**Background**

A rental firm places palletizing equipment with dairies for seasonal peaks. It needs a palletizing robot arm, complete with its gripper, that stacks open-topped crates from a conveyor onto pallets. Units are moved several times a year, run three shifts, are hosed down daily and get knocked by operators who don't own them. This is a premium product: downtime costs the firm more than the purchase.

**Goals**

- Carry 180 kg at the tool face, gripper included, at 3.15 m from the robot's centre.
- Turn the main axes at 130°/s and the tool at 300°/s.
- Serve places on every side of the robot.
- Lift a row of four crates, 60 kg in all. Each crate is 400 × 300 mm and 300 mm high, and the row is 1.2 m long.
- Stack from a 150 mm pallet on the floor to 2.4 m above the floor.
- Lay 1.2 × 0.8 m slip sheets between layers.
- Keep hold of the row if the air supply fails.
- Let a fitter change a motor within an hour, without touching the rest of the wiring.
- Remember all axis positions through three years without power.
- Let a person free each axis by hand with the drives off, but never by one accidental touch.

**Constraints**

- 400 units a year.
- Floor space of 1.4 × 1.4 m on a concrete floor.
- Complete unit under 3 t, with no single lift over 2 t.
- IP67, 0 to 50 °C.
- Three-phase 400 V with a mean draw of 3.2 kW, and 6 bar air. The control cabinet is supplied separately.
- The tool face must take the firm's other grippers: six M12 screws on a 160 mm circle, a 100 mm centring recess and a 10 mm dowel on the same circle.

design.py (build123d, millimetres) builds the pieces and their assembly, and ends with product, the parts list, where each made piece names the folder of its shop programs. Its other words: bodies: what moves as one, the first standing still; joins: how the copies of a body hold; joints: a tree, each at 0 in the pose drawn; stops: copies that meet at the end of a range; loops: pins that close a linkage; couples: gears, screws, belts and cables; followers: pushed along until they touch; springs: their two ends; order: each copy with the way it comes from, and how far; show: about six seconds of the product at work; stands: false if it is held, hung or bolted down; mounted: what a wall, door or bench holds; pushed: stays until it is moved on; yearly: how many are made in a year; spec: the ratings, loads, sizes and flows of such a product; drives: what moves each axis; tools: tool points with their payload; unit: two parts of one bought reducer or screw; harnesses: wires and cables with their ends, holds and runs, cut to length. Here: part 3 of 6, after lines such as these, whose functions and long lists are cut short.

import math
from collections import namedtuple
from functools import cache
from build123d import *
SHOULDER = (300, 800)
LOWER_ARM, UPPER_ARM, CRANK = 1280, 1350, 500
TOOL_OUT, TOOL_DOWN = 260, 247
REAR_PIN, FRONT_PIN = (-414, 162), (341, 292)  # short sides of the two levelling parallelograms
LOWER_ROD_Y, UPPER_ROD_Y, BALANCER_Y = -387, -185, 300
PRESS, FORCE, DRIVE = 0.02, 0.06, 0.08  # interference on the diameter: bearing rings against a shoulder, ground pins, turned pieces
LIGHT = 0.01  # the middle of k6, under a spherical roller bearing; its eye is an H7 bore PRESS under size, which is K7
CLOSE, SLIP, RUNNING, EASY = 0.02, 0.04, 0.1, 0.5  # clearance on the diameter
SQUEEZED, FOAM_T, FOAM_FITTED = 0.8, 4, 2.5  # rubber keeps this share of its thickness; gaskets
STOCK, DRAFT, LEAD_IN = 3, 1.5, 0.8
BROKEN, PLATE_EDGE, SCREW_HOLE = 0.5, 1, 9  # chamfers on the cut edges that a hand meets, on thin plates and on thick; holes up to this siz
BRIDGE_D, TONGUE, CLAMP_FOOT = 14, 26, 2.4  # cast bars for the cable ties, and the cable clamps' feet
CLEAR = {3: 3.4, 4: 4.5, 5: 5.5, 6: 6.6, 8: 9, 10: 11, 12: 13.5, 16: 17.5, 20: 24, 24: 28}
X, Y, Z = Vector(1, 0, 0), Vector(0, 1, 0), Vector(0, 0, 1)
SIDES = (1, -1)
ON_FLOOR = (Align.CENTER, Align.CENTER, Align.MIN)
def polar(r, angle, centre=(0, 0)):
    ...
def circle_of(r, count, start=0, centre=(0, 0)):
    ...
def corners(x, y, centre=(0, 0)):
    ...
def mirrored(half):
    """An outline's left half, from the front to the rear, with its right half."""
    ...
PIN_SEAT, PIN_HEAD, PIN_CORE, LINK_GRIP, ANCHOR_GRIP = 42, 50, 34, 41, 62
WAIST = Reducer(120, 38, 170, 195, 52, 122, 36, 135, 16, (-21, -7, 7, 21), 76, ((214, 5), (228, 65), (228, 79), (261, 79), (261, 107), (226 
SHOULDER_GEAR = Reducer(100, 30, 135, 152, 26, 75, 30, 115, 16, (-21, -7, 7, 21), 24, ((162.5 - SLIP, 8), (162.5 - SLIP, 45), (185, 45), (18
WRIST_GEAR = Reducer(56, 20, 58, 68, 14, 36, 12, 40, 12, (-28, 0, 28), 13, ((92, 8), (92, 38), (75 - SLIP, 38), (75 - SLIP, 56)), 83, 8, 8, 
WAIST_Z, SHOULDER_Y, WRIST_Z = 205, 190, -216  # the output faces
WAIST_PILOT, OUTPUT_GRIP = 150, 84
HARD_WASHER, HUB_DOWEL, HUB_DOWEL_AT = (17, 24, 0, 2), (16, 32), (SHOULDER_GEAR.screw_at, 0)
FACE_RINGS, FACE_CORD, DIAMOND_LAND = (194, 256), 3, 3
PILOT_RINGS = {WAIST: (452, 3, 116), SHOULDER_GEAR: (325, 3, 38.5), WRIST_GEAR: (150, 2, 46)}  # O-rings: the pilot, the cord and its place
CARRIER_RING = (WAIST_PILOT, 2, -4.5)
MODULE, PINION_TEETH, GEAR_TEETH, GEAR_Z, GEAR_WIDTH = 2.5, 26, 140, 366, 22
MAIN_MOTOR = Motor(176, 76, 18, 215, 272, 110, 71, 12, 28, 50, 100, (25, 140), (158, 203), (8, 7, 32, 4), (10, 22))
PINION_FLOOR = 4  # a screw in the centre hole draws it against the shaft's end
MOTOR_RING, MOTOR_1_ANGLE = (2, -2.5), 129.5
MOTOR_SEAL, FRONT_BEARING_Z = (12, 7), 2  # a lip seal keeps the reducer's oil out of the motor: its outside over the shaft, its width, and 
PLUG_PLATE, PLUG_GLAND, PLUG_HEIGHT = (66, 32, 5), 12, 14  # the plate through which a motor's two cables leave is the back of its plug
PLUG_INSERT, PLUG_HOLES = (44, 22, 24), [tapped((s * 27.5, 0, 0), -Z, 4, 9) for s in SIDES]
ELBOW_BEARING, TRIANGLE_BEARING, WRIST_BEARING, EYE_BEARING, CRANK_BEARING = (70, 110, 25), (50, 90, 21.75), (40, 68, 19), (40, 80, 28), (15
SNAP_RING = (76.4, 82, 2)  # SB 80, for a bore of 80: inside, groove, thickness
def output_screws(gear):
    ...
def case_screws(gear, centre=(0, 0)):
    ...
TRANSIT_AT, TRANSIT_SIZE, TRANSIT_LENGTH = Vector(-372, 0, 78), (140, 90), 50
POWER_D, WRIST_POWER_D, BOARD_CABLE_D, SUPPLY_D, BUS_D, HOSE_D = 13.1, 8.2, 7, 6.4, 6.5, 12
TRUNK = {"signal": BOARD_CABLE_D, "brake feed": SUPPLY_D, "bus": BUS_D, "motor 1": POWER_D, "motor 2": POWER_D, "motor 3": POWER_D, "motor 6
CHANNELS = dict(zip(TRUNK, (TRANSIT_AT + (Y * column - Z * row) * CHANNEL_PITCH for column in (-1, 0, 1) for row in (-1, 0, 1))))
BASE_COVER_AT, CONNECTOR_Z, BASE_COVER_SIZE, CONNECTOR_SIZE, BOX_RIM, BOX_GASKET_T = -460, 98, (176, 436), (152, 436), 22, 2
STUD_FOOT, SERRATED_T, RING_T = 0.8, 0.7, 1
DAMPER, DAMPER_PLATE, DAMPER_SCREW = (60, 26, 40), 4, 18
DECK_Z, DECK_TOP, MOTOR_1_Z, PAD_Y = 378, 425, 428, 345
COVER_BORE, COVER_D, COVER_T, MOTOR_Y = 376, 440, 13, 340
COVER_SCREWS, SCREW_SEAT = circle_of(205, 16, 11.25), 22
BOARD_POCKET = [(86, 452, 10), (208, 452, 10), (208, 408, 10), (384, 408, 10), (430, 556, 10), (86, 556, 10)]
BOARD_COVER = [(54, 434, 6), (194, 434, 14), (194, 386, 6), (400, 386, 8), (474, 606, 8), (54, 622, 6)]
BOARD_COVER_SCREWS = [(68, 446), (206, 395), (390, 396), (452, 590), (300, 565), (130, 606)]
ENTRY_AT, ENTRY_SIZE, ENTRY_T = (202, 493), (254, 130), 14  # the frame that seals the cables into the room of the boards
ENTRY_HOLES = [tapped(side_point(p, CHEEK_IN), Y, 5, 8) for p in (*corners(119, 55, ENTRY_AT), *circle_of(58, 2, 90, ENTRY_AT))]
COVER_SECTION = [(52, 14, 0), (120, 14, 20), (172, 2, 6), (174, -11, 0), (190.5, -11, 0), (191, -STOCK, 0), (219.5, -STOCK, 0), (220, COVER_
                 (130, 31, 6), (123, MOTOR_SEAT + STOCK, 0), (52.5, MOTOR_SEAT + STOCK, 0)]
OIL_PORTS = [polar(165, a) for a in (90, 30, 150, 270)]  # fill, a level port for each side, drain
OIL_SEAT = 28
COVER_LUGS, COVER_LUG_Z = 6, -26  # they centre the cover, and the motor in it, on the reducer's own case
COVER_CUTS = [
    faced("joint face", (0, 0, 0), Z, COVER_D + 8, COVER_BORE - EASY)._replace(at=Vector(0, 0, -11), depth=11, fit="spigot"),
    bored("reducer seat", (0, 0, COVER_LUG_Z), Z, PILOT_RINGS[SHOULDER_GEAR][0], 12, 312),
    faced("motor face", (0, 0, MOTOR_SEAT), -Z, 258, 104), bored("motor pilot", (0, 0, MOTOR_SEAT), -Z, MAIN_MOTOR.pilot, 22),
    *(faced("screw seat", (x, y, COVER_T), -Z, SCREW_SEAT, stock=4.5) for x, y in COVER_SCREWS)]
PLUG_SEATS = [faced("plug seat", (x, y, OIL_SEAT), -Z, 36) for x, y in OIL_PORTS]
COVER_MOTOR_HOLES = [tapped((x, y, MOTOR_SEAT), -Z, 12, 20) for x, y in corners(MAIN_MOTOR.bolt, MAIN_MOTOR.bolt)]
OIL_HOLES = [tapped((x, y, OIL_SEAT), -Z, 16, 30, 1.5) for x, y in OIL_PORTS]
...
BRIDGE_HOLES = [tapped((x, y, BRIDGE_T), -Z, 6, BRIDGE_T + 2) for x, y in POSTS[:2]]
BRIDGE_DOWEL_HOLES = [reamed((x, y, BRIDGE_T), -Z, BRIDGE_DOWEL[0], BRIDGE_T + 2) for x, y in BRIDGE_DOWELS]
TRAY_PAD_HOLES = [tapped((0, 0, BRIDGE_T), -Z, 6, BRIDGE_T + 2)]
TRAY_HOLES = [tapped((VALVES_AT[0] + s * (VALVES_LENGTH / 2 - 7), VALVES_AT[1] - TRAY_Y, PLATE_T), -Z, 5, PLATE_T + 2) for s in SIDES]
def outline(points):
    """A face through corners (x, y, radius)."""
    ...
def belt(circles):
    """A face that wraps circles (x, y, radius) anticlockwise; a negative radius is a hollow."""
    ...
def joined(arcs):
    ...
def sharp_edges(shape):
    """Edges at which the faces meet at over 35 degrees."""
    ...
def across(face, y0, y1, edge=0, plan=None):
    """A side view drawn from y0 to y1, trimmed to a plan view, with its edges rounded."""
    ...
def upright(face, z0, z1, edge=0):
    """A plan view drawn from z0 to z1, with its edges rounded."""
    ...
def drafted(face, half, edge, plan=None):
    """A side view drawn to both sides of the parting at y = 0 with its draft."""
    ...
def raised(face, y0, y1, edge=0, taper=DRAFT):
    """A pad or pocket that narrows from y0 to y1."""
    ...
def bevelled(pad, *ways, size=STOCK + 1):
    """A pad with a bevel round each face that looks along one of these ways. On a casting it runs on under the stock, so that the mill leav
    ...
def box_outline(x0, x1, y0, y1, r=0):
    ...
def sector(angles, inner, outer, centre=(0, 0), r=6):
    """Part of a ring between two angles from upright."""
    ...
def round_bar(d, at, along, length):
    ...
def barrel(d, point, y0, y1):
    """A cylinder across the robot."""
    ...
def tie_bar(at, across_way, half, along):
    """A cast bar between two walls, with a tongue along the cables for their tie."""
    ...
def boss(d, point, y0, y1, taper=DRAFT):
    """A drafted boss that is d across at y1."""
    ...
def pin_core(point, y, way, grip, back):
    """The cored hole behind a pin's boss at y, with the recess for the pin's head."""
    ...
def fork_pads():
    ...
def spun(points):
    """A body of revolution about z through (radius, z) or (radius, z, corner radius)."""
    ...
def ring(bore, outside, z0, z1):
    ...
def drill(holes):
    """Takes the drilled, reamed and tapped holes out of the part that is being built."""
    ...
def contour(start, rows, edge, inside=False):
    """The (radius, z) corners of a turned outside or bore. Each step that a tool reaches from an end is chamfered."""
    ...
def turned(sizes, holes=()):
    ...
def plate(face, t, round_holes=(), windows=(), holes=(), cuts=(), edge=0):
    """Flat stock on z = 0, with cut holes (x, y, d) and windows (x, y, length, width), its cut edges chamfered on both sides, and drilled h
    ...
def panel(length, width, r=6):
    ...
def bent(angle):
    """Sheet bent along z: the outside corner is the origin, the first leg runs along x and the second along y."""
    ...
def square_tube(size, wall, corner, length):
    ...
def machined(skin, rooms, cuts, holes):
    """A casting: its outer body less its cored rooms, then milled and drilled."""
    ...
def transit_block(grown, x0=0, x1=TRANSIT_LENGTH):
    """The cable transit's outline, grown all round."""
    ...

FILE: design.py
@cache
def motor_cover_skin():
    with BuildPart() as cover:
        add(spun(COVER_SECTION))
        with BuildPart(mode=Mode.PRIVATE) as scallop:  # between two screws
            extrude(Plane.XY.offset(COVER_T + 2) * box_outline(196, 240, -21, 21, 8), amount=20, taper=-10)
            fillet(scallop.edges().group_by(Axis.Z)[0], 2)
        with PolarLocations(0, len(COVER_SCREWS)):
            add(scallop.part, mode=Mode.SUBTRACT)
        fillet([e for e in sharp_edges(cover.part) if COVER_T + 1 < e.center().Z < OIL_SEAT], 1.5)  # the scallops' rims
        with Locations(*((x, y, COVER_T + 2) for x, y in COVER_SCREWS)):  # the seats are milled in cast dimples, which leaves no square rim
            Cone(SCREW_SEAT / 2 - 1, SCREW_SEAT / 2 + 6, 10, align=ON_FLOOR, mode=Mode.SUBTRACT)
        with Locations(*((x, y, 18) for x, y in OIL_PORTS)):
            Cone(25, 12, OIL_SEAT + STOCK - 18, align=ON_FLOOR)
        with Locations(*((hole.at.X, hole.at.Y, 2.5) for hole in COVER_MOTOR_HOLES)):  # keep the motor's screws out of the oil
            Cone(10, 15, 13, align=ON_FLOOR)
        with BuildPart(mode=Mode.PRIVATE) as lug:
            extrude(Plane.XY.offset(COVER_LUG_Z) * box_outline(157, 181, -22, 22, 5), amount=8 - COVER_LUG_Z, taper=-DRAFT)
        with PolarLocations(0, COVER_LUGS):
            add(lug.part)
    return cover.part


def make_motor_cover():
    return machined(motor_cover_skin(), [], COVER_CUTS + PLUG_SEATS, RIM_HOLES + COVER_MOTOR_HOLES + OIL_HOLES)


def board_cover_face():
    with BuildSketch() as blank:
        add(outline(BOARD_COVER))
        with Locations(SHOULDER):
            Circle(COVER_D / 2 + 6, mode=Mode.SUBTRACT)
    return blank.sketch


def make_board_cover():
    return plate(board_cover_face(), HATCH_T, [*((x, z, CLEAR[6]) for x, z in BOARD_COVER_SCREWS), *((RELEASE_AT[0] + x, RELEASE_AT[1], BUTTON_THREAD[0] + 0.5) for x in BUTTONS)],
                 [(*BATTERY_AT, *BATTERY_HATCH)], [*LID_HOLES, *GUARD_HOLES, *STANDOFF_HOLES, VENT_HOLE], edge=BROKEN)


def make_board_cover_gasket():
    return plate(board_cover_face() - outline(BOARD_POCKET), FOAM_T, [(x, z, 9) for x, z in BOARD_COVER_SCREWS])


def make_cable_bracket():
    return bent(CABLE_BRACKET)


def make_battery_lid():
    return plate(panel(*BATTERY_LID, 4), HATCH_T, [(x, y, CLEAR[4]) for x, y in LID_SCREWS])


def make_battery_lid_gasket():
    return plate(panel(*BATTERY_LID, 4), BOX_GASKET_T, [(x, y, CLEAR[4]) for x, y in LID_SCREWS], [(0, 0, *BATTERY_HATCH)])

def make_button_guard():
    y, z = HINGE_AT
    with BuildPart() as guard:
        with BuildSketch():
            SlotOverall(*GUARD_SIZE)
        extrude(amount=GUARD_HEIGHT)
        with BuildSketch(Plane.XY.offset(GUARD_FLOOR)):
            SlotOverall(*(size - 2 * SHEET_T for size in GUARD_SIZE))
        extrude(amount=GUARD_HEIGHT, mode=Mode.SUBTRACT)
        add(upright(box_outline(-HINGE_HALF, HINGE_HALF, y - HINGE_R - 3, 2 - GUARD_SIZE[1] / 2, 1), 0, z - HINGE_R))  # the open lid lies on it
        for x in (-HINGE_HALF, KNUCKLE_HALF):
            extrude(Plane.YZ.offset(x) * slot_face(y, z - 3, 2 * HINGE_R + 6, 2 * HINGE_R, 90), amount=HINGE_HALF - KNUCKLE_HALF)
        with Locations(*((x, 0) for x in BUTTONS)):
            Hole(9)
        with Locations(*((s * GUARD_SCREW, 0) for s in SIDES)):
            Hole(CLEAR[4] / 2)
        add(upright(box_outline(-12, 12, GUARD_SIZE[1] / 2 - 4, GUARD_SIZE[1] / 2), GUARD_HEIGHT - 3, GUARD_HEIGHT), mode=Mode.SUBTRACT)  # for a fingertip, and to drain
        drill(HINGE_HOLES)
    return guard.part


def make_button_lid():
    half = KNUCKLE_HALF - PRINTED_GAP
    with BuildPart() as lid:
        with BuildSketch(Plane.XY.offset(GUARD_HEIGHT)):
            SlotOverall(*GUARD_SIZE)
        extrude(amount=SHEET_T)
        fillet(lid.edges().group_by(Axis.Z)[-1], 1.5)
        add(upright(box_outline(-half, half, HINGE_AT[0], 0), GUARD_HEIGHT, GUARD_HEIGHT + SHEET_T))
        add(round_bar(2 * (HINGE_R - PRINTED_GAP), (-half, *HINGE_AT), X, 2 * half))
        drill(HINGE_HOLES)
    return lid.part


def make_measurement_board():
    return plate(panel(*MEASURING_SIZE, 0), BOARD_T, [(x, y, 3.2) for x, y in board_holes(MEASURING_SIZE)])


def make_brake_release_board():
    return plate(panel(*RELEASE_SIZE, 0), BOARD_T, [(x, y, 3.2) for x, y in board_holes(RELEASE_SIZE)])


# ================================================================ lower arm, crank, parallel rod
def lower_section(z, rear, crease, front, wall=0):
    """Flat sides, a chamfered front, and draft to both sides of the parting."""
    half, lean = LOWER_HALF - wall, math.tan(math.radians(DRAFT))
    left = [(front - wall, 0, 0), (front - wall - 55 * lean, 55 - wall / 4, 30), (crease - 0.6 * wall, half, 22 - wall), (rear + wall, half, 20 - wall), (rear + wall - half * lean, 0, 0)]
    return Plane.XY.offset(z) * outline(mirrored(left))


@cache
def lower_arm_skin():
    with BuildPart() as arm:
        loft([lower_section(*row) for row in LOWER_ROWS])
        add(drafted(belt(LOWER_FOOT), LOWER_HALF - 1, 10))
        add([bevelled(boss(128, (0, LOWER_ARM), 0, s * (EAR_Y + STOCK)), Y * s) for s in SIDES])
        add([boss(HUB_D, (0, 0), 0, HUB_Y + STOCK), boss(208, (0, 0), 0, -LOWER_HALF - 1 - STOCK)])
        add(across(sector(LOWER_SECTOR, 120, SECTOR_R), 142, HUB_Y - 2, 4))
        add([across(box_outline(x - 16, x + 36, z - 20, z + 20, 15), *sorted((s * 120, s * (LOWER_HALF - 2))), 4) for x, z, s in LOWER_LUGS])
        add([seat * upright(panel(DAMPER[0] + 12, DAMPER[1] + 12, 9), -depth, 0, 3) for seat, depth in zip(FOLD_DAMPERS, (36, 50, 50))])
    return arm.part


@cache
def lower_arm_rooms():
    scoop = across(outline(LOWER_SCOOP), -FORK_HALF, FORK_HALF, 0)
    with BuildPart() as room:
        loft([lower_section(*row, LOWER_WALL) for row in LOWER_ROWS])
        add(across(outline([(49, 1300, 0), (49, 1130, 0), (72, 1022, 130), (200, 922, 0), (200, 1300, 0)]), -160, 160), mode=Mode.SUBTRACT)  # wall of the scoop
        for s in SIDES:  # roots of the ears and of the hubs
            extrude(Plane.YZ * outline([(s * 160, 900, 0), (s * 112, 1110, 0), (s * 112, 1300, 0), (s * 160, 1300, 0)]), amount=300, both=True, mode=Mode.SUBTRACT)
        extrude(Plane.YZ * outline([(-160, 330, 0), (-106, 200, 0), (-106, 0, 0), (-160, 0, 0)]), amount=300, both=True, mode=Mode.SUBTRACT)
        extrude(Plane.YZ * outline([(160, 400, 0), (LOWER_CHEEK - 2, 230, 0), (LOWER_CHEEK - 2, 0, 0), (160, 0, 0)]), amount=300, both=True, mode=Mode.SUBTRACT)
        add(scoop)
        add([across(outline(LOWER_MOUTH), -108, 2 * MOUTH_ROUND), across(outline(LOWER_MOUTH), 0, LOWER_CHEEK, MOUTH_ROUND)])
        add([bar for p in LOWER_BRIDGES for bar in tie_bar(p, Y, 220, Z)], mode=Mode.SUBTRACT)
        add([barrel(120, (0, 0), 0, 240), barrel(176, (0, 0), -210, 0), barrel(79, (0, LOWER_ARM), -210, 210)])
    return [room.part]


def make_lower_arm():
    return machined(lower_arm_skin(), lower_arm_rooms(), LOWER_CUTS, LOWER_TOOLING + LOWER_HOLES)


@cache
def crank_skin():
    with BuildPart() as collar:
        add(Plane.XZ * spun(COLLAR))
        add(across(outline(COLLAR_SIDE), -200, 0), mode=Mode.INTERSECT)
        add([upright(outline(COLLAR_SLOPE), -250, 250), across(outline(COLLAR_END), CRANK_DISC_Y, 0, 10)], mode=Mode.SUBTRACT)
    with BuildPart() as crank:
        add([across(outline(CRANK_SIDE), -200, 100, 6, CRANK_PLAN), collar.part])
        add([bevelled(boss(80, (-CRANK, 0), -50, -ROD_PIN_HALF - STOCK), -Y), bevelled(boss(80, (-CRANK, 0), 50, ROD_PIN_HALF), Y, size=1)])
        add([boss(HUB_D, (0, 0), CRANK_DISC_Y, -HUB_Y - STOCK), boss(18, (-485, -54), -36, -55)])
        add(across(sector(CRANK_SECTOR, 120, SECTOR_R), 3 - HUB_Y, CRANK_DISC_Y - 1, 4))
        add([barrel(166, (0, 0), -170, -156), boss(CRANK_BEARING[0] + 2 * STOCK, (0, 0), -170, -119)])
    return crank.part


@cache
def crank_rooms():
    floor = across(outline([(-450, -34, 0), (-415, -38, 100), (-288, -106, 60), (-140, -76, 0), (-140, 100, 0), (-450, 100, 0)]), -200, 100, plan=CRANK_POCKET)
    return [floor + across(outline(CRANK_FORK), -200, 100, plan=CRANK_FORK_PLAN) - fork_pads(), barrel(110, (0, 0), -210, -110)]


def make_crank():
    return machined(crank_skin(), crank_rooms(), CRANK_CUTS, [PIN_BORE, PIN_STEP, *CRANK_TOOLING, *CRANK_HOLES])


@cache
def parallel_rod_skin():
    with BuildPart() as rod:
        add(drafted(belt(PARALLEL_ROD), PARALLEL_HALF, 5))
        add([raised(box_outline(-30, 30, 85, LOWER_ARM - 85, 26), s * (PARALLEL_HALF + 1), s * PARALLEL_WEB, 6, 12) for s in SIDES], mode=Mode.SUBTRACT)
        add([boss(96, (0, z), 0, s * (PARALLEL_FACE + STOCK)) for s in SIDES for z in (0, LOWER_ARM)])
    return rod.part


def parallel_rod_rooms():
    return [barrel(70, (0, z), -60, 60) for z in (0, LOWER_ARM)]


def make_parallel_rod():
    return machined(parallel_rod_skin(), parallel_rod_rooms(), PARALLEL_CUTS, PARALLEL_TOOLING)


def make_rod_pin():
    return turned(ROD_PIN)


def make_thrust_washer():
    return turned(THRUST_WASHER)


def make_rod_spacer():
    return turned(ROD_SPACER)


# ================================================================ upper arm
def slot_face(x, z, length, width, slope):
    return belt([(*polar(s * (length - width) / 2, slope, (x, z)), width / 2) for s in SIDES])


@cache
def upper_arm_skin():
    with BuildPart() as arm:
        add(drafted(outline(BEAM), BEAM_HALF, 26))
        add(drafted(belt(TAIL), TAIL_HALF, 6, TAIL_PLAN))
        add(drafted(outline(TAIL_BLOCK), 25, 3))
        for s in SIDES:
            add([boss(100, (0, 0), s * 100, s * (ELBOW_Y + STOCK)), bevelled(boss(88, (UPPER_ARM, 0), 0, s * (TIP_Y + STOCK)), Y * s)])
            add([raised(slot_face(x, z, 76, 38, 90 + a), s * (BEAM_HALF - 5), s * (BEAM_HALF + 2), taper=20) for x, z, a in UPPER_PADS])
            add(bevelled(boss(86 if s < 0 else 56, (-CRANK, 0), s * 110, s * (ROD_PIN_HALF + STOCK * (s < 0)), 3), -Y * s, size=2), mode=Mode.SUBTRACT)
        add([bevelled(boss(26, p, 99, (TAIL_HALF if p[0] < 0 else BEAM_HALF) + 1.5, 10), Y, size=1) for p in UPPER_BOSSES])
    return arm.part


@cache
def upper_arm_rooms():
    half = BEAM_HALF - UPPER_WALL
    with BuildPart() as room:
        add(drafted(outline(BEAM_ROOM), half, 17))
        add(across(outline(TAIL_ROOM), -120, 120, plan=TAIL_ROOM_PLAN))
        for s in SIDES:  # the hubs stand inward from the walls
            add(across(belt([(0, 0, 72), (0, 90, 30)]), *sorted((s * HUB_IN, s * 130))), mode=Mode.SUBTRACT)
            add(boss(108, (0, 0), s * (HUB_IN + 2), s * ELBOW_IN, 10), mode=Mode.SUBTRACT)
            add(upright(outline([(1230, s * 110, 0), (1300, s * HUB_IN, 0), (1460, s * HUB_IN, 0), (1460, s * 110, 0)]), -100, 150), mode=Mode.SUBTRACT)
        add(across(outline(ELBOW_RIB), -130, 130), mode=Mode.SUBTRACT)
        add([across(outline(TAIL_FORK), -FORK_GAP, FORK_GAP) - fork_pads(), barrel(ELBOW_D - 2 * STOCK, (0, 0), -130, 130)])
        add(across(outline([(1190, -100, 12), (1450, -100, 12), (1450, 90, 12), (1345, 90, 12), (1330, 20, 12), (1190, 20, 12)]), 1 - HUB_IN, HUB_IN - 1))  # the cables leave here
        add([boss(WRIST_D - 3, (UPPER_ARM, 0), s * (HUB_IN - 2), s * (HUB_IN + 3), 45) for s in SIDES])  # dimples, where the wrist's bores break through
        add([bar for p in UPPER_BRIDGES for bar in tie_bar(p, Y, 110, UPPER_RUN)], mode=Mode.SUBTRACT)
        for x, z, length, width, slope in SLOTS:
            add([raised(slot_face(x, z, length + 50, width + 50, slope), s * (half + 42), s * (half - 2), taper=30) for s in SIDES])
    return [room.part]


def make_upper_arm():
    return machined(upper_arm_skin(), upper_arm_rooms(), UPPER_CUTS, [PIN_BORE, PIN_STEP, *UPPER_TOOLING, *UPPER_HOLES])


def make_balancer_shaft():
    return turned(BALANCER_SHAFT)


def make_triangle_shaft():
    return turned(TRIANGLE_SHAFT)


def make_elbow_spacer_ring():
    return turned(SEALING_RING)


# ================================================================ levelling links
@cache
def triangle_link_skin():
    with BuildPart() as link:
        add(across(belt(TRIANGLE), -400, -150, 6, TRIANGLE_PLAN))
        for points, outer, inner in TRIANGLE_POCKETS:
            add([raised(outline(points), outer - 1, outer + 14, 4, 15), raised(outline(points), inner + 1, inner - 14, 4, 15)], mode=Mode.SUBTRACT)
        add(bevelled(barrel(116, (0, 0), -TRIANGLE_HUB[1] - STOCK, -TRIANGLE_HUB[0] + STOCK), Y, -Y))
        for pin, back, face, way in ((REAR_PIN, -316, LOWER_ROD_Y + 20 - STOCK, -Y), (FRONT_PIN, -256, UPPER_ROD_Y - 20 + STOCK, Y)):
            add(bevelled(bevelled(boss(88, pin, back, face), way), -way, size=1.5))
        add(boss(24, TRIANGLE_EAR, -290, -340))
    return link.part


def triangle_link_rooms():
    return [barrel(78, (0, 0), -370, -160), pin_core(REAR_PIN, LOWER_ROD_Y + 20, 1, LINK_GRIP, -310), pin_core(FRONT_PIN, UPPER_ROD_Y - 20, -1, LINK_GRIP, -262),
            across(box_outline(-78, 22, 168, 212, 18), -360, -200)]


def make_triangle_link():
    return machined(triangle_link_skin(), triangle_link_rooms(), TRIANGLE_CUTS, TRIANGLE_TOOLING + TRIANGLE_HOLES)


def make_triangle_cap():
    return turned(TRIANGLE_CAP)


@cache
def rod_eye_skin():
    """The eye lies about z, its neck along x."""
    with BuildPart() as eye:
        add(spun([(0, 1 - EYE_HALF), (EYE_R - 1, 1 - EYE_HALF, 4), (EYE_R, 0), (EYE_R - 1, EYE_HALF + EYE_STOCK), (0, EYE_HALF + EYE_STOCK)]))
        add(Rot(90, 0, 0) * drafted(belt(EYE_BLEND), EYE_HALF - 4, 9))
        add(Plane.YZ * spun([(0, 38), (15, 38), (17, 52, 20), (ROD_D / 2 + 1, 64, 20), (ROD_D / 2 + 1, EYE_NECK), (0, EYE_NECK)]))
    return eye.part


def rod_eye_rooms():
    return [round_bar(70, (0, 0, -45), Z, 90)]


def make_rod_eye():
    return machined(rod_eye_skin(), rod_eye_rooms(), EYE_CUTS, [])


def rod_tube(length, vents):
    with BuildPart() as tube:
        add(ring(ROD_D - 2 * ROD_WALL, ROD_D, EYE_NECK, length - EYE_NECK))
        drill(vents)
    return tube.part


def make_lower_rod_tube():
    return rod_tube(LOWER_ARM, LOWER_VENTS)


def make_upper_rod_tube():
    return rod_tube(UPPER_ARM, UPPER_VENTS)


def make_link_pin():
    return turned(LINK_PIN)


def make_frame_pin():
    return turned(FRAME_PIN, FRAME_PIN_HOLES)


def make_pin_spacer():
    return turned(PIN_SPACER)


def make_eye_cover():
    return turned(EYE_WASHER)


# ================================================================ wrist
@cache
def wrist_housing_skin():
    with BuildPart() as housing:
        add(across(belt(UPRIGHT), -UPRIGHT_OUT, -WRIST_IN - 2, 7))
        add(raised(outline(UPRIGHT_POCKET), -UPRIGHT_OUT - 1, -143, 5, 22), mode=Mode.SUBTRACT)
        add(across(belt(WRIST_ARM), 50, 200, 6, WRIST_ARM_PLAN))
        add([bevelled(bevelled(barrel(90, (0, 0), s * WRIST_IN, s * (WRIST_EAR + STOCK)), Y * s), -Y * s, size=1) for s in SIDES])
        add(boss(80, FRONT_PIN, -150, UPPER_ROD_Y + 20 - STOCK))
        add(Pos(TOOL_OUT, 0) * bevelled(spun([(0, GEARBOX_Z - STOCK), (GEARBOX_D / 2, GEARBOX_Z - STOCK), (GEARBOX_D / 2, MOTOR_6_Z - 4, 8), (0, MOTOR_6_Z - 4)]), -Z))
        add(upright(outline([(116, -135, 12), (300, -135, 12), (300, 0, 12), (200, 100, 12), (116, 124, 12)]), -160, -138, 5))
        add(bevelled(upright(box_outline(TOOL_OUT - 64, TOOL_OUT + 64, -64, 64, 8), MOTOR_6_Z - 10, MOTOR_6_Z + STOCK), Z))
        add(upright(box_outline(334, BRACKET_X, -154, -126, 3), 152, 226))  # pad for the hose bracket
    return housing.part


def wrist_housing_rooms():
    return [Pos(TOOL_OUT, 0) * spun([(0, -200), (72, -200), (72, -154), (62, -154), (62, -143), (37, -143), (37, -110), (0, -110)]), *(barrel(56, (0, 0), s * 100, s * 190) for s in SIDES),
            pin_core(FRONT_PIN, UPPER_ROD_Y + 20, 1, LINK_GRIP, -100)]


def make_wrist_housing():
    return machined(wrist_housing_skin(), wrist_housing_rooms(), WRIST_CUTS, WRIST_TOOLING + WRIST_HOLES)


def make_wrist_shaft():
    return turned(WRIST_SHAFT, WRIST_SHAFT_HOLES)


def make_wrist_cap():
    return turned(WRIST_CAP)


def make_tool_flange():
    return turned(TOOL_DISC, DISC_HOLES)


def make_hose_bracket():
    return bent(HOSE_BRACKET)


# ================================================================ balancer
def make_balancer_barrel():
    with BuildPart() as tube:
        add(turned(BARREL_TUBE))
        add(ring(0, BARREL_BORE, *BARREL), mode=Mode.SUBTRACT)
    return tube.part


def make_balancer_head():
    return turned(BALANCER_HEAD, JACKING_HOLES)


def make_balancer_foot():
    with BuildPart() as foot:
        add(turned(BALANCER_FOOT))
        add(spun([(0, BALANCER_FOOT.start), (BARREL_D / 2, BALANCER_FOOT.start), (BARREL_D / 2, FOOT_END, FOOT_EDGE), (0, FOOT_END)]), mode=Mode.INTERSECT)
    return foot.part


def make_balancer_ear():
    return plate(outline(EAR), EAR_T, [(0, 0, 70)], holes=EAR_HOLES, cuts=EAR_CUTS)

def make_balancer_eye():
    return plate(belt(PULL_EYE), EAR_T, [(0, 0, 70)], cuts=PULL_EYE_CUTS)


def make_balancer_piston():
    return turned(PISTON)


def make_piston_rod():
    """One tube from the piston to the sleeve, so that no seam comes near the wiper."""
    (bore, end), start = PISTON_ROD.inside[0], PISTON_ROD.start
    with BuildPart() as rod:
        add(spun([(bore / 2, start), (PISTON_ROD.outside[0][0] / 2, start), *contour(start, PISTON_ROD.outside, PISTON_ROD.edge)[2:], (bore / 2, end)]))
        drill(BREATHERS)
    return rod.part


def make_rod_sleeve():
    return turned(ROD_SLEEVE, SLEEVE_HOLES)


def make_spring_guide():
    return turned(SPRING_GUIDE)


def spring(name):
    outside, wire, _ = SPRINGS[name]
    return ring(outside - 2 * wire, outside, 0, SPRING_FITTED - 2 * SPRING_STEPS[name])


def make_outer_spring():
    return spring("Outer")


def make_middle_spring():
    return spring("Middle")


def make_inner_spring():
    return spring("Inner")


# ================================================================ gripper
def make_gripper_adapter():
    return turned(ADAPTER, ADAPTER_HOLES)


def make_gripper_bridge():
    return plate(panel(GRIP_WIDTH - 24, BRIDGE_WIDTH), BRIDGE_T, [(0, 0, 84), *((x, y, CLEAR[12]) for x, y in DISC_BOLTS), *((x + 12 * s, y, 10) for x, y in TIES for s in SIDES)],
                 holes=BRIDGE_HOLES + BRIDGE_DOWEL_HOLES, edge=BROKEN)


def make_end_beam():
    return square_tube(TUBE, TUBE_WALL, TUBE_CORNER, GRIP_WIDTH - 2 * SHEET_T)


def make_beam_cap():
    return plate(panel(TUBE, TUBE, TUBE_CORNER), SHEET_T, [(0, 0, 4)])  # vented for welding


def make_side_beam():
    return square_tube(TUBE, TUBE_WALL, TUBE_CORNER, GRIP_LENGTH - 2 * TUBE)


def make_gripper_deck():
    return plate(panel(GRIP_WIDTH, GRIP_LENGTH), DECK_T, windows=DECK_WINDOWS, holes=lowered(DECK_HOLES, RAIL_Z), edge=BROKEN)


def lowered(holes, z):
    return [h._replace(at=h.at - Z * z) for h in holes]


def make_moving_jaw():
    return bent(JAW)


def make_fixed_jaw():
    return bent(FIXED_JAW)


def make_jaw_lining():
    """Upright grooves let the water out, and bevels keep a crate's rim from catching it."""
    with BuildPart() as lining:
        Box(*LINING_SIZE, LINING_T, align=ON_FLOOR)
        chamfer(lining.edges().group_by(Axis.Z)[-1].filter_by(Axis.X), 2)
        with Locations(*((20 * k, 0, LINING_T) for k in range(-6, 7))):
            Box(3, LINING_SIZE[1] + 2, 3, mode=Mode.SUBTRACT)
    return lining.part


def make_jaw_carrier():
    with BuildPart() as carrier:
        Box(*CARRIER_SIZE, CARRIER_T)
        drill(lowered(CARRIER_HOLES, CARRIER_T / 2))
    return carrier.part


def make_jaw_spacer():
    with BuildPart() as spacer:
        Box(*SPACER_SIZE, RAIL_HEIGHT, align=ON_FLOOR)
        drill(JAW_SPACER_HOLES)
    return spacer.part


def make_jaw_lug():
    with BuildPart() as lug:
        Box(*LUG_SIZE, LUG_HEIGHT, align=ON_FLOOR)
        drill(LUG_HOLES)
    return lug.part


def make_shaft_block():
    return plate(outline([(-24, TUBE_TOP - SWING_Z, 0), (24, TUBE_TOP - SWING_Z, 0), (24, 26, 20), (-24, 26, 20)]), BLOCK_T, holes=BLOCK_HOLES)


def make_swing_shaft():
    with BuildPart() as shaft:
        add(Plane.YZ * turned(SWING_SHAFT))
        drill(SHAFT_HOLES)
    return shaft.part


def make_swing_hub():
    return turned(SWING_HUB, HUB_HOLES)


def make_swing_arm():
    return plate(belt([(0, 0, 24), (ARM_LENGTH, 0, 13)]), ARM_T, holes=[ARM_BORE, *CUP_HOLES], edge=BROKEN)


def make_swing_crank():
    return plate(belt([(0, 0, 24), (LEVER_LENGTH, 0, 13)]), ARM_T, [(0, 0, SWING_D + 0.5)], holes=LEVER_HOLES)


def make_cylinder_boss():
    return turned(RAM_BOSS, BOSS_HOLES)


def make_conduit_bracket():
    return bent(CONDUIT_BRACKET)


def make_tray_pad():
    return plate(panel(30, 30, 3), BRIDGE_T, holes=TRAY_PAD_HOLES)


def make_valve_tray():
    return plate(panel(GRIP_WIDTH - 24, TRAY_WIDTH), PLATE_T, [(x, y - TRAY_Y, CLEAR[6]) for x, y in POSTS], [(52, CYLINDERS[1] - TRAY_Y, 190, 56)], TRAY_HOLES, edge=BROKEN)


def make_valve_guard():
    return plate(panel(GRIP_WIDTH + 14, TRAY_WIDTH + 10), 5, [(x, y - TRAY_Y, 8) for x, y in POSTS])


# ================================================================ standard parts
KEY = {3: 2.5, 4: 3, 5: 4, 6: 5, 8: 6, 10: 8, 12: 10, 16: 14}
HEAD = {3: 5.5, 4: 7, 5: 8.5, 6: 10, 8: 13, 10: 16, 12: 18, 16: 24}


def hexagon(flats, z0, z1):
    return upright(outline([(*p, 0) for p in circle_of(flats / math.sqrt(3), 6)]), z0, z1)


def keyed(section, flats, z0, z1, mode=Mode.SUBTRACT):
    """A turned part with a hexagon socket, or with a hexagon added."""
    with BuildPart() as part:
        add(spun(section))
        add(hexagon(flats, z0, z1), mode=mode)
    return part.part


@cache
def cap_screw(size, length):  # ISO 4762
    r = HEAD[size] / 2
    return keyed([(0, -length), (size / 2 - 0.5, -length), (size / 2, 0.5 - length), (size / 2, 0), (r, 0), (r, 0.9 * size), (r - size / 10, size), (0, size)], KEY[size], 0.45 * size, size)


@cache
def button_screw(size, length):  # ISO 7380
    r, high = 0.9 * size, 0.55 * size
    return keyed([(0, -length), (size / 2, -length), (size / 2, 0), (r, 0), (r, 0.3 * high), (0.45 * r, high), (0, high)], 0.6 * size, 0.3 * high, high)


@cache
def hexagon_bolt(size, length):  # ISO 4017
    return keyed([(0, -length), (size / 2 - 1, -length), (size / 2, 1 - length), (size / 2, 0), (0, 0)], 1.5 * size, 0, 0.625 * size, Mode.ADD)


@cache
def set_screw(size, length):
    return keyed([(0, -length), (0.3 * size, -length), (size / 2, 0.2 * size - length), (size / 2, 0), (0, 0)], size / 2, -5, 0)


@cache
def o_ring(bore, cord):
    with BuildPart() as part:
        Torus((bore + cord) / 2, cord / 2)
    return part.part


def pilot_ring(pilot, cord, _):
    return o_ring(pilot - 2 * SQUEEZED * cord, cord)


def pilot_groove(pilot, cord, z):
    return ring(pilot - 2 * SQUEEZED * cord, pilot + 1, z - 0.7 * cord, z + 0.7 * cord)


@cache
def nut(size, flats, high):
    with BuildPart() as part:
        add(hexagon(flats, 0, high))
        Hole(size / 2)
    return part.part


@cache
def lock_nut(sizes):
    thread, outside, width, _ = sizes
    with BuildPart() as part:
        add(spun([(thread / 2, 0), (outside / 2, 0), (outside / 2, width - 2), (outside / 2 - 3, width), (thread / 2, width)]))
        with PolarLocations(outside / 2, 4):
            Box(5, 6, 3 * width, mode=Mode.SUBTRACT)
    return part.part


@cache
def standoff(size, flats, length, stud):
    with BuildPart() as part:
        add([hexagon(flats, 0, length), round_bar(size, (0, 0, 0), -Z, stud)])
        add(round_bar(size, (0, 0, length), -Z, 2.2 * size), mode=Mode.SUBTRACT)
    return part.part


@cache
def shaft_seal(shaft, outside, width):  # DIN 3760
    r, rim = shaft / 2, outside / 2 + PRESS
    return spun([(r + 1, 0), (rim, 0), (rim, width), (rim - 2, width), (rim - 2, 2), (r + 3, 2), (r + 3, width - 1), (r, width - 1), (r, width - 3), (r + 1, width - 4)])


@cache
def taper_cup(sizes):
    """The outer ring of a taper roller bearing, its back on z = 0."""
    bore, outside, width = sizes
    depth = (outside - bore) / 2
    return spun([(outside / 2 - 0.36 * depth, 0), (outside / 2, 0, 1), (outside / 2, 0.8 * width), (outside / 2 - 0.16 * depth, 0.8 * width)])


@cache
def taper_cone(sizes):
    """Its inner ring with the row of rollers, its back at the bearing's width."""
    bore, outside, width = sizes
    depth, r = (outside - bore) / 2, bore / 2
    return spun([(r, 0.08 * width), (r + 0.25 * depth, 0.08 * width), (r + 0.25 * depth, 0.2 * width), (r + 0.67 * depth - 0.03, 0.12 * width), (r + 0.83 * depth - 0.03, 0.76 * width),
                 (r + 0.45 * depth, 0.85 * width), (r + 0.45 * depth, width), (r, width, 1)])


@cache
def spherical_ring(inner):
    """A sealed spherical roller bearing about its middle plane; the two rows of rollers go with the inner ring."""
    r, rim, half = (v / 2 for v in EYE_BEARING)
    section = [(r, half, 1), (r + 6, half), (r + 6, half - 3), (rim - 7.03, half - 3), (rim - 5.03, 1), (r + 8, 1)] if inner else [
        (rim, half, 1), (rim - 6, half), (r + 6.5, half - 1), (r + 6.5, half - 2.5), (rim - 7, half - 2.5), (rim - 7, half - 3), (rim - 5, 1)]
    return spun(mirrored(section))


@cache
def ball_ring(sizes, inner):
    """One ring of a ball bearing on z = 0; the row of balls goes with the inner one."""
    bore, outside, width = sizes
    middle, ball = (bore + outside) / 4, 0.15 * (outside - bore)
    with BuildPart() as part:
        add(ring(bore, 2 * middle - ball, 0, width) if inner else ring(2 * middle + ball, outside, 0, width))
        with Locations((0, 0, width / 2)):
            Torus(middle, ball - 0.03 * inner, mode=Mode.ADD if inner else Mode.SUBTRACT)
    return part.part


@cache
def panel_socket(thread):
    """A round bulkhead socket or coupling: its collar lies on z = 0, its thread goes through the panel."""
    r = thread / 2
    return spun([(0, -18), (r, -18), (r, 0), (r + 4, 0), (r + 4, 5), (r, 5), (r, 22), (r - 2, 22), (r - 2, 20), (0, 20)])


def make_snap_ring():
    with BuildPart() as part:
        add(ring(*SNAP_RING[:2], 0, SNAP_RING[2]))
        add(upright(box_outline(0, SNAP_RING[1], -5, 5), 0, SNAP_RING[2]), mode=Mode.SUBTRACT)
    return part.part


def make_damper():
    """A block bonded to its steel plate."""
    with BuildPart() as part:
        extrude(panel(*DAMPER[:2], 5), amount=DAMPER[2])
        fillet(part.edges().group_by(Axis.Z)[-1], 4)
        with Locations(*((s * DAMPER_SCREW, 0, DAMPER[2]) for s in SIDES)):
            CounterBoreHole(CLEAR[6] / 2, 5.5, DAMPER[2] - DAMPER_PLATE)
    return part.part


def make_tool_connector():
    with BuildPart() as part:
        add([upright(panel(46, 72), 0, 52, 4), upright(panel(52, 82, 4), 0, 5), round_bar(25, (0, 0, 0), -Z, 18), hexagon(24, 52, 66)])
    return part.part


def clamp_middle(d):
    return d / 2 + 13, d / 2 + 3


def cable_clamp(d):
    """Its screw is at the origin, and the cable runs along y."""
    with BuildPart() as part:
        add([barrel(d + 5, clamp_middle(d), -9, 9), upright(box_outline(-8, clamp_middle(d)[0], -9, 9), 0, CLAMP_FOOT)])
        add([barrel(d, clamp_middle(d), -9, 9), round_bar(6.4, (0, 0, 0), Z, 3)], mode=Mode.SUBTRACT)
    return part.part


def make_cable_entry():
    """Its two halves close round the cables, and each grommet grips its own."""
    grommets = [(x, z, {"board": BOARD_CABLE_D, "brake feed": SUPPLY_D}.get(name, SIGNAL_CABLE_D)) for name, (x, z) in GROMMETS.items()]
    return plate(Pos(ENTRY_AT) * panel(*ENTRY_SIZE), ENTRY_T, [*grommets, *((h.at.X, h.at.Z, CLEAR[5]) for h in ENTRY_HOLES)])


def make_cable_transit():
    """As it sits, drawn up tight: each channel has closed on its cable."""
    with BuildPart() as part:
        add(transit_block(0.5))
        add([round_bar(d, CHANNELS[name], X, TRANSIT_LENGTH) for name, d in TRUNK.items()], mode=Mode.SUBTRACT)
    return part.part


def make_battery():
    with BuildPart() as part:
        add([upright(panel(76, 38), 0, BATTERY_HEIGHT, 2), upright(panel(104, 20, 4), 0, BATTERY_EAR)])
        add([round_bar(6, (x, y, 0), Z, BATTERY_EAR) for x, y in BATTERY_STUDS], mode=Mode.SUBTRACT)
    return part.part


def weld_stud(size, length):  # ISO 13918 PT
    return spun([(0, 0), (size / 2 + 0.75, 0), (size / 2 + 0.75, STUD_FOOT), (size / 2, STUD_FOOT), (size / 2, length), (0, length)])


def diamond_pin(d, length, play):
    r, half = d / 2, length / 2
    shank, head, tip = r + PRESS / 2, r - play / 2, r - LEAD_IN
    with BuildPart() as pin:
        add(spun([(0, -half), (tip, -half), (shank, LEAD_IN - half), (shank, 0), (head, 0), (head, half - 3), (tip, half), (0, half)]))
        with BuildSketch():  # the head bears on two lands only
            Polygon((DIAMOND_LAND / 2, -r), (r + 1, -r), (r + 1, r), (DIAMOND_LAND / 2, r), (r - 2, 0), align=None)
            mirror(about=Plane.YZ)
        extrude(amount=half, mode=Mode.SUBTRACT)
    return pin.part


def make_release_button():
    """From the cover's outer face outward: its body stands on the board, its bushing goes through the cover."""
    with BuildPart() as part:
        add([upright(panel(13, 13, 1), -HATCH_T - STANDOFF, -HATCH_T), ring(0, BUTTON_THREAD[0], -HATCH_T, 5), ring(0, 5, 5, 10)])
    return part.part


def make_button_boot():
    """Silicone, moulded round its nut."""
    with BuildPart() as part:
        add([hexagon(14, 0, 5), spun([(0, 5), (6.5, 5), (5.5, 11.5, 3), (0, 11.5)])])
        add([ring(0, BUTTON_THREAD[0], 0, 5.5), ring(0, 7, 5, 10.2)], mode=Mode.SUBTRACT)
    return part.part


# ================================================================ reducers
def posts(gear, play=0):
    """The three posts that join the carrier's flanges through the cycloid discs."""
    reach = 0.75 * gear.screw + 2 + play
    return [upright(belt([(*polar(gear.screw_at, 60 + 120 * k + a), reach) for a in gear.spread]), gear.flange - 1, gear.length - gear.flange + 1) for k in range(3)]


@cache
def reducer_case(gear):
    top, pins = gear.case[-1][1], gear.seat - 3
    with BuildPart() as case:
        add(spun([*gear.case, (gear.seat, top), (gear.seat, gear.length - gear.flange), (pins, gear.length - gear.flange), (pins, gear.flange), (gear.seat, gear.flange), (gear.seat, gear.case[0][1])]))
        add([round_bar(CLEAR[gear.case_screw], (x, y, 0), Z, top) for x, y in case_screws(gear)], mode=Mode.SUBTRACT)
        add(pilot_groove(*PILOT_RINGS[gear]), mode=Mode.SUBTRACT)
        if gear is WRIST_GEAR:
            add([round_bar(14, (x, y, 0), Z, gear.case_flange[0]) for x, y in case_screws(gear)], mode=Mode.SUBTRACT)
    return case.part


@cache
def reducer_carrier(gear):
    with BuildPart() as carrier:
        add([ring(2 * gear.hole * (gear is WAIST), 2 * gear.carrier - SLIP, 0, gear.flange), ring(2 * gear.hole, 2 * gear.carrier - SLIP, gear.length - gear.flange, gear.length), *posts(gear)])
        add([round_bar(gear.crank_d, (x, y, 8), Z, gear.length) for x, y in circle_of(gear.crank_at, 3)], mode=Mode.SUBTRACT)
        if gear is SHOULDER_GEAR:
            add([Pos(x, y) * spun([(0, 0), (CLEAR[16] / 2, 0), (CLEAR[16] / 2, OUTPUT_GRIP), (12.5, OUTPUT_GRIP), (12.5, gear.length), (0, gear.length)]) for x, y in output_screws(gear)], mode=Mode.SUBTRACT)
            add([ring(d, d + 2.8 * FACE_CORD, 0, SQUEEZED * FACE_CORD) for d in (FACE_RINGS[0], FACE_RINGS[1] - 0.8 * FACE_CORD)], mode=Mode.SUBTRACT)  # each ring lies against the wall away from the oil
            add(round_bar(HUB_DOWEL[0] + CLOSE, (*HUB_DOWEL_AT, 0), Z, HUB_DOWEL[1] / 2 + 2), mode=Mode.SUBTRACT)
        else:
            add([round_bar(gear.screw, (x, y, 0), Z, 2 * gear.screw) for x, y in output_screws(gear)], mode=Mode.SUBTRACT)
        if gear is WAIST:  # its pilot, and the journal of the centre gear
            top = GEAR_Z + GEAR_WIDTH - WAIST_Z + RUNNING
            add([ring(2 * gear.hole, WAIST_PILOT - SLIP, -8, 0), ring(2 * gear.hole, 120, gear.length, top), ring(2 * gear.hole, 132, top, top + 3)])
            add(pilot_groove(*CARRIER_RING), mode=Mode.SUBTRACT)
    return carrier.part


@cache
def cycloid_disc(gear):
    with BuildPart() as disc:
        add(round_bar(2 * (gear.seat - 5), (1.5, 0, gear.flange), Z, gear.length / 2 - gear.flange - 0.5))
        add([*posts(gear, 1), round_bar(2 * gear.hole + 4, (0, 0, 0), Z, gear.length), *(round_bar(gear.crank_d, (x, y, 0), Z, gear.length) for x, y in circle_of(gear.crank_at, 3))], mode=Mode.SUBTRACT)
    return disc.part


@cache
def reducer_crank(gear):
    """An eccentric shaft with its spur wheel."""
    r, wheel = gear.crank_d / 2, gear.crank_at - gear.input - 0.3
    return spun([(0, 8), (r, 8), (r, gear.length + 2), (wheel, gear.length + 2), (wheel, 1.1 * gear.length + 4), (0, 1.1 * gear.length + 4)])


@cache
def main_bearing(gear):
    with BuildPart() as bearing:
        add(ring(2 * gear.carrier + SLIP, 2 * gear.seat, 0, gear.flange / 2 - 3))
        add([ring(gear.carrier + gear.seat - 4, gear.carrier + gear.seat + 4, z - 2, z + 2) for z in (0, gear.flange / 2 - 3)], mode=Mode.SUBTRACT)
    return bearing.part


def reducer_seal(gear):
    return shaft_seal(2 * gear.carrier, 2 * gear.seat - 2 * PRESS, gear.flange / 2 - 5)


def spur_face(teeth):
    """Involute teeth of 20 degrees, with a tooth on +x."""
    pitch_r = MODULE * teeth / 2
    base_r, root_r = pitch_r * math.cos(math.radians(20)), pitch_r - 1.25 * MODULE

    def half_angle(r):
        involute = [math.tan(a) - a for a in (math.radians(20), math.acos(min(base_r / r, 1)))]
        return math.degrees((math.pi / 2 - 0.06) / teeth + involute[0] - involute[1])

    radii, edges = (max(base_r, root_r + 0.5), pitch_r, pitch_r + MODULE), []
    for k in range(teeth):
        rising, falling = ([Vector(polar(r, 360 * k / teeth - s * half_angle(r))) for r in (root_r, *radii)] for s in SIDES)
        edges += [rising[:1], rising[1:], falling[:0:-1], falling[:1]]
    return joined(edges)


def make_centre_gear():
    with BuildPart() as gear:
        extrude(Plane.XY.offset(GEAR_Z) * spur_face(GEAR_TEETH), amount=GEAR_WIDTH)
        add(ring(0, 2 * WAIST.input, WAIST_Z + WAIST.length + 0.1, GEAR_Z))
        Hole(60 + SLIP)
    return gear.part


def motor_key(motor):
    width, height, length, depth = motor.key
    return across(slot_face(0, 3 - motor.stub + length / 2, length, width, 90), motor.shaft / 2 - depth, motor.shaft / 2 - depth + height)


def pinion_bore(motor):
    """A pinion is pushed on over the key by hand, so that the motor's bearings take no pressing force."""
    (width, height, _, depth), screw = motor.key, motor.centre[0]
    return [round_bar(motor.shaft + LIGHT, (0, 0, 0), -Z, motor.stub), upright(box_outline(-width / 2, width / 2, 0, motor.shaft / 2 - depth + height + 0.3), -motor.stub, 0),
            round_bar(CLEAR[screw], (0, 0, -motor.stub), -Z, PINION_FLOOR), round_bar(HEAD[screw] + 2, (0, 0, -motor.stub - PINION_FLOOR), -Z, 2 * screw)]


def make_waist_pinion():
    with BuildPart() as pinion:
        extrude(Plane.XY.offset(GEAR_Z - MOTOR_1_Z - 1) * spur_face(PINION_TEETH), amount=GEAR_WIDTH + 2)
        add(ring(0, 46, GEAR_Z - MOTOR_1_Z, -12))
        add(pinion_bore(MAIN_MOTOR), mode=Mode.SUBTRACT)
    return pinion.part


def input_gear(gear, motor):
    with BuildPart() as pinion:
        add(ring(0, 2 * gear.input, -motor.stub - PINION_FLOOR, -8))
        add(pinion_bore(motor), mode=Mode.SUBTRACT)
    return pinion.part


# ================================================================ motors
def octagon(width, flat):
    return outline(mirrored([(width / 2, flat / 2, 5), (flat / 2, width / 2, 5), (-flat / 2, width / 2, 5), (-width / 2, flat / 2, 5)]))


def plug_seat(motor):
    """The mouth of the motor's socket, z outward."""
    if motor is MAIN_MOTOR:
        return Plane((0, -motor.width / 2 - 2, (motor.body + motor.length) / 2), x_dir=X, z_dir=-Y).location
    return Plane((0, -motor.width / 2 - 18, motor.body - 22), x_dir=X, z_dir=-Z).location


def plug_insert(play):
    """One corner is cut off, so that it goes in one way only."""
    x, y = PLUG_INSERT[0] / 2 + play, PLUG_INSERT[1] / 2 + play
    return upright(outline([(-x, -y, 2), (x, -y, 2), (x, y - 6, 1), (x - 6, y, 1), (-x, y, 2)]), -PLUG_INSERT[2] - play, 0)


def make_motor_plug():
    with BuildPart() as plug:
        add([upright(panel(*PLUG_PLATE[:2], 5), 0, PLUG_PLATE[2]), plug_insert(0)])
        add([Pos(s * PLUG_GLAND, 0) * Rot(0, 0, 90) * hexagon(flats, 0, PLUG_HEIGHT) for s, flats in zip(SIDES, (22, 18))])  # M20 for the power cable, M16 for the signal cable
        add([round_bar(CLEAR[4], hole.at, Z, PLUG_HEIGHT) for hole in PLUG_HOLES], mode=Mode.SUBTRACT)
    return plug.part


@cache
def motor_housing(motor):
    with BuildPart() as housing:
        add([upright(panel(motor.width, motor.width, 12), 0, motor.flange), upright(octagon(motor.width, motor.flat), motor.flange, motor.body), round_bar(motor.pilot - CLOSE, (0, 0, 0), -Z, 5)])
        for x, y in corners(motor.width / 2 - 8, motor.flat / 2 + 9) if motor is MAIN_MOTOR else ():  # ribs for its tie screws
            add([round_bar(12, (x, y, motor.flange), Z, motor.stack[1]), Pos(x, y, motor.flange + motor.stack[1]) * cap_screw(6, 2)])
        add([ring(0, motor.width - 16, 14, motor.brake[1]), ring(0, 2 * motor.shaft + 6, FRONT_BEARING_Z, motor.body), ring(0, motor.shaft + MOTOR_SEAL[0], -5, FRONT_BEARING_Z)], mode=Mode.SUBTRACT)
        add(pilot_groove(motor.pilot, *MOTOR_RING), mode=Mode.SUBTRACT)
        add([round_bar(CLEAR[motor.screw], (x, y, 0), Z, motor.flange) for x, y in corners(motor.bolt, motor.bolt)], mode=Mode.SUBTRACT)
    return housing.part


@cache
def motor_lid(motor):
    with BuildPart() as lid:
        add(upright(octagon(motor.width + 4, motor.flat + 6), motor.body, motor.length))
        fillet(lid.edges().group_by(Axis.Z)[-1], 4)
        add(upright(octagon(motor.width - 16, motor.flat - 14), motor.body, motor.length - 4), mode=Mode.SUBTRACT)
        spots = circle_of(0.485 * motor.width, 4, 45)
        add([upright(belt([(x, y, 6), (1.2 * x, 1.2 * y, 9)]), motor.length - 6, motor.length) for x, y in spots], mode=Mode.SUBTRACT)
        add([Pos(x, y, motor.length - 6) * cap_screw(5, 2) for x, y in spots])
        if motor is MAIN_MOTOR:
            add(plug_seat(motor) * plug_insert(3))
        else:  # a terminal box on its side
            add(upright(box_outline(-34, 34, -motor.width / 2 - 34, -motor.width / 2, 6), motor.body - 22, motor.length - 4, 3))
        add([plug_seat(motor) * room for room in (plug_insert(0.2), *(round_bar(hole.tap, hole.at, hole.along, hole.tap_depth) for hole in PLUG_HOLES))], mode=Mode.SUBTRACT)
    return lid.part


@cache
def motor_stator(motor):
    r, rim, (z0, z1) = motor.rotor / 2 + 0.8, motor.width / 2 - 8, motor.stack
    return spun([(r, z0), (r + 3, z0), (r + 3, z0 - 7, 3), (rim - 6, z0 - 7, 3), (rim - 6, z0), (rim, z0), (rim, z1), (rim - 6, z1), (rim - 6, z1 + 7, 3), (r + 3, z1 + 7, 3), (r + 3, z1), (r, z1)])


@cache
def motor_rotor(motor):
    r, (z0, z1), front, rear = motor.shaft / 2, motor.stack, FRONT_BEARING_Z + 12.05, motor.brake[1] - 0.05
    with BuildPart() as rotor:
        add(spun([(0, -motor.stub), (r, -motor.stub), (r, front), (r + 3, front), (r + 3, z0), (motor.rotor / 2, z0), (motor.rotor / 2, z1), (r + 3, z1), (r + 3, rear), (r, rear), (r, motor.body + 22), (0, motor.body + 22)]))
        add([motor_key(motor), round_bar(motor.centre[0], (0, 0, -motor.stub), Z, motor.centre[1])], mode=Mode.SUBTRACT)
    return rotor.part


def motor_brake(motor):
    return ring(motor.shaft + 7, motor.width - 30, *motor.brake)


def motor_resolver(motor):
    return ring(motor.shaft + 1, 2 * motor.shaft + 22, motor.body, motor.body + 22)


def motor_bearing(motor):
    return ring(motor.shaft + SLIP, 2 * motor.shaft + 6, 0, 12)


def motor_seal(motor):
    return shaft_seal(motor.shaft, motor.shaft + MOTOR_SEAL[0] - 2 * PRESS, MOTOR_SEAL[1])


# ================================================================ pneumatics and guides
def rail_section(play):
    half, waist = 11.5 + play, 8.3 + play
    return outline([(y, z, 0) for z, y in mirrored([(-play, half), (10, half), (13, waist), (15, waist), (18, half), (22 + play, half)])])


def make_rail():
    with BuildPart() as rail:
        extrude(Plane.YZ * rail_section(0), amount=RAIL_LENGTH / 2, both=True)
        with Locations((0, 0, 22)), GridLocations(60, 1, 4, 1):
            CounterBoreHole(3.5, 5.5, 9)
    return rail.part


def make_carriage():
    with BuildPart() as carriage:
        add([upright(panel(78.6, 48, 0), 5.5, RAIL_HEIGHT), upright(panel(104.6, 46, 2), 5.5, RAIL_HEIGHT - 2)])
        extrude(Plane.YZ * rail_section(0.1), amount=60, both=True, mode=Mode.SUBTRACT)
        add([round_bar(6, (x, y, RAIL_HEIGHT), -Z, 8) for x, y in corners(25, 17.5)], mode=Mode.SUBTRACT)
    return carriage.part

def make_clamp_cylinder():
    """ISO 21287, bore 50, on its two feet; x along the rod. Two pilot-operated check valves over its ports keep the air in when the supply fails."""
    low = GRIP_DECK - CYLINDER_Z
    with BuildPart() as body:
        extrude(Plane.YZ.offset(CYLINDER_X) * panel(65, 65, 8), amount=CYLINDER_LENGTH)
        add(upright(box_outline(CYLINDER_X - 22, CYLINDER_X + CYLINDER_LENGTH + 22, -32, 32, 3), low, low + 4))
        add(upright(box_outline(CYLINDER_PORTS[0] - 11, CYLINDER_PORTS[1] + 11, -11, 11, 3), 32, LOCK_VALVE_TOP))
        add([round_bar(AIR_PORT[0], (x, 0, LOCK_VALVE_TOP), -Z, AIR_PORT[2] + 2) for x in CYLINDER_PORTS], mode=Mode.SUBTRACT)
        add([Pos(CYLINDER_X, JAW_SWITCH.Y) * upright(box_outline(0, CYLINDER_LENGTH, -half, half), SENSOR_SLOT, SENSOR_SLOT + high) for half, high in ((2.5, 6), (3.2, 3.4))], mode=Mode.SUBTRACT)
        add([round_bar(50, (CYLINDER_X + 18, 0, 0), X, JAW_STROKE + 15), round_bar(16 + RUNNING, (CYLINDER_X, 0, 0), X, 20), *(round_bar(CLEAR[8], (x, y, low), Z, 5) for x, y in CYLINDER_FEET)], mode=Mode.SUBTRACT)
    return body.part


def make_clamp_sensor():
    """Its screw clamps it in the cylinder's T-slot."""
    floor = SENSOR_SLOT - JAW_SWITCH.Z
    return upright(box_outline(-24, 4, -2.5, 2.5, 1), floor, floor + 5) + ring(0, 4, floor, 0)


def make_swing_sensor():
    return upright(panel(28, 6, 1), RAM_SWITCH.X + 18, 0)


def make_sensor_clip():
    """It lies over the sensor, and reaches two thirds of the way round the cylinder."""
    with BuildPart() as clip:
        for t, mode in ((0.5, Mode.ADD), (0, Mode.SUBTRACT)):
            add([round_bar(36 + 2 * t, (4, 0, RAM_SWITCH.X), X, 8), upright(box_outline(4, 12, -3 - t, 3 + t), RAM_SWITCH.X, t)], mode=mode)
        split(bisect_by=Plane.XY.offset(RAM_SWITCH.X - 8))
    return clip.part


def make_flow_control():
    """The tube goes in at its end; its needle and lock nut stand out at the side."""
    with BuildPart() as valve:
        add([ring(0, AIR_PORT[0], -AIR_PORT[2], 0), hexagon(14, 0, 5), ring(0, 14, 5, THROTTLE_HEIGHT), round_bar(4, (0, 0, 10), Y, 15), round_bar(8, (0, 0, 10), Y, 10)])
    return valve.part


def make_clamp_piston():
    shoulder = CARRIAGE_X + LUG_SIZE[0] / 2
    with BuildPart() as rod:
        add([round_bar(12, (shoulder, 0, 0), -X, 18), round_bar(16, (shoulder, 0, 0), X, CYLINDER_X + 18 - shoulder), round_bar(50 - RUNNING, (CYLINDER_X + 18, 0, 0), X, 15)])
    return rod.part
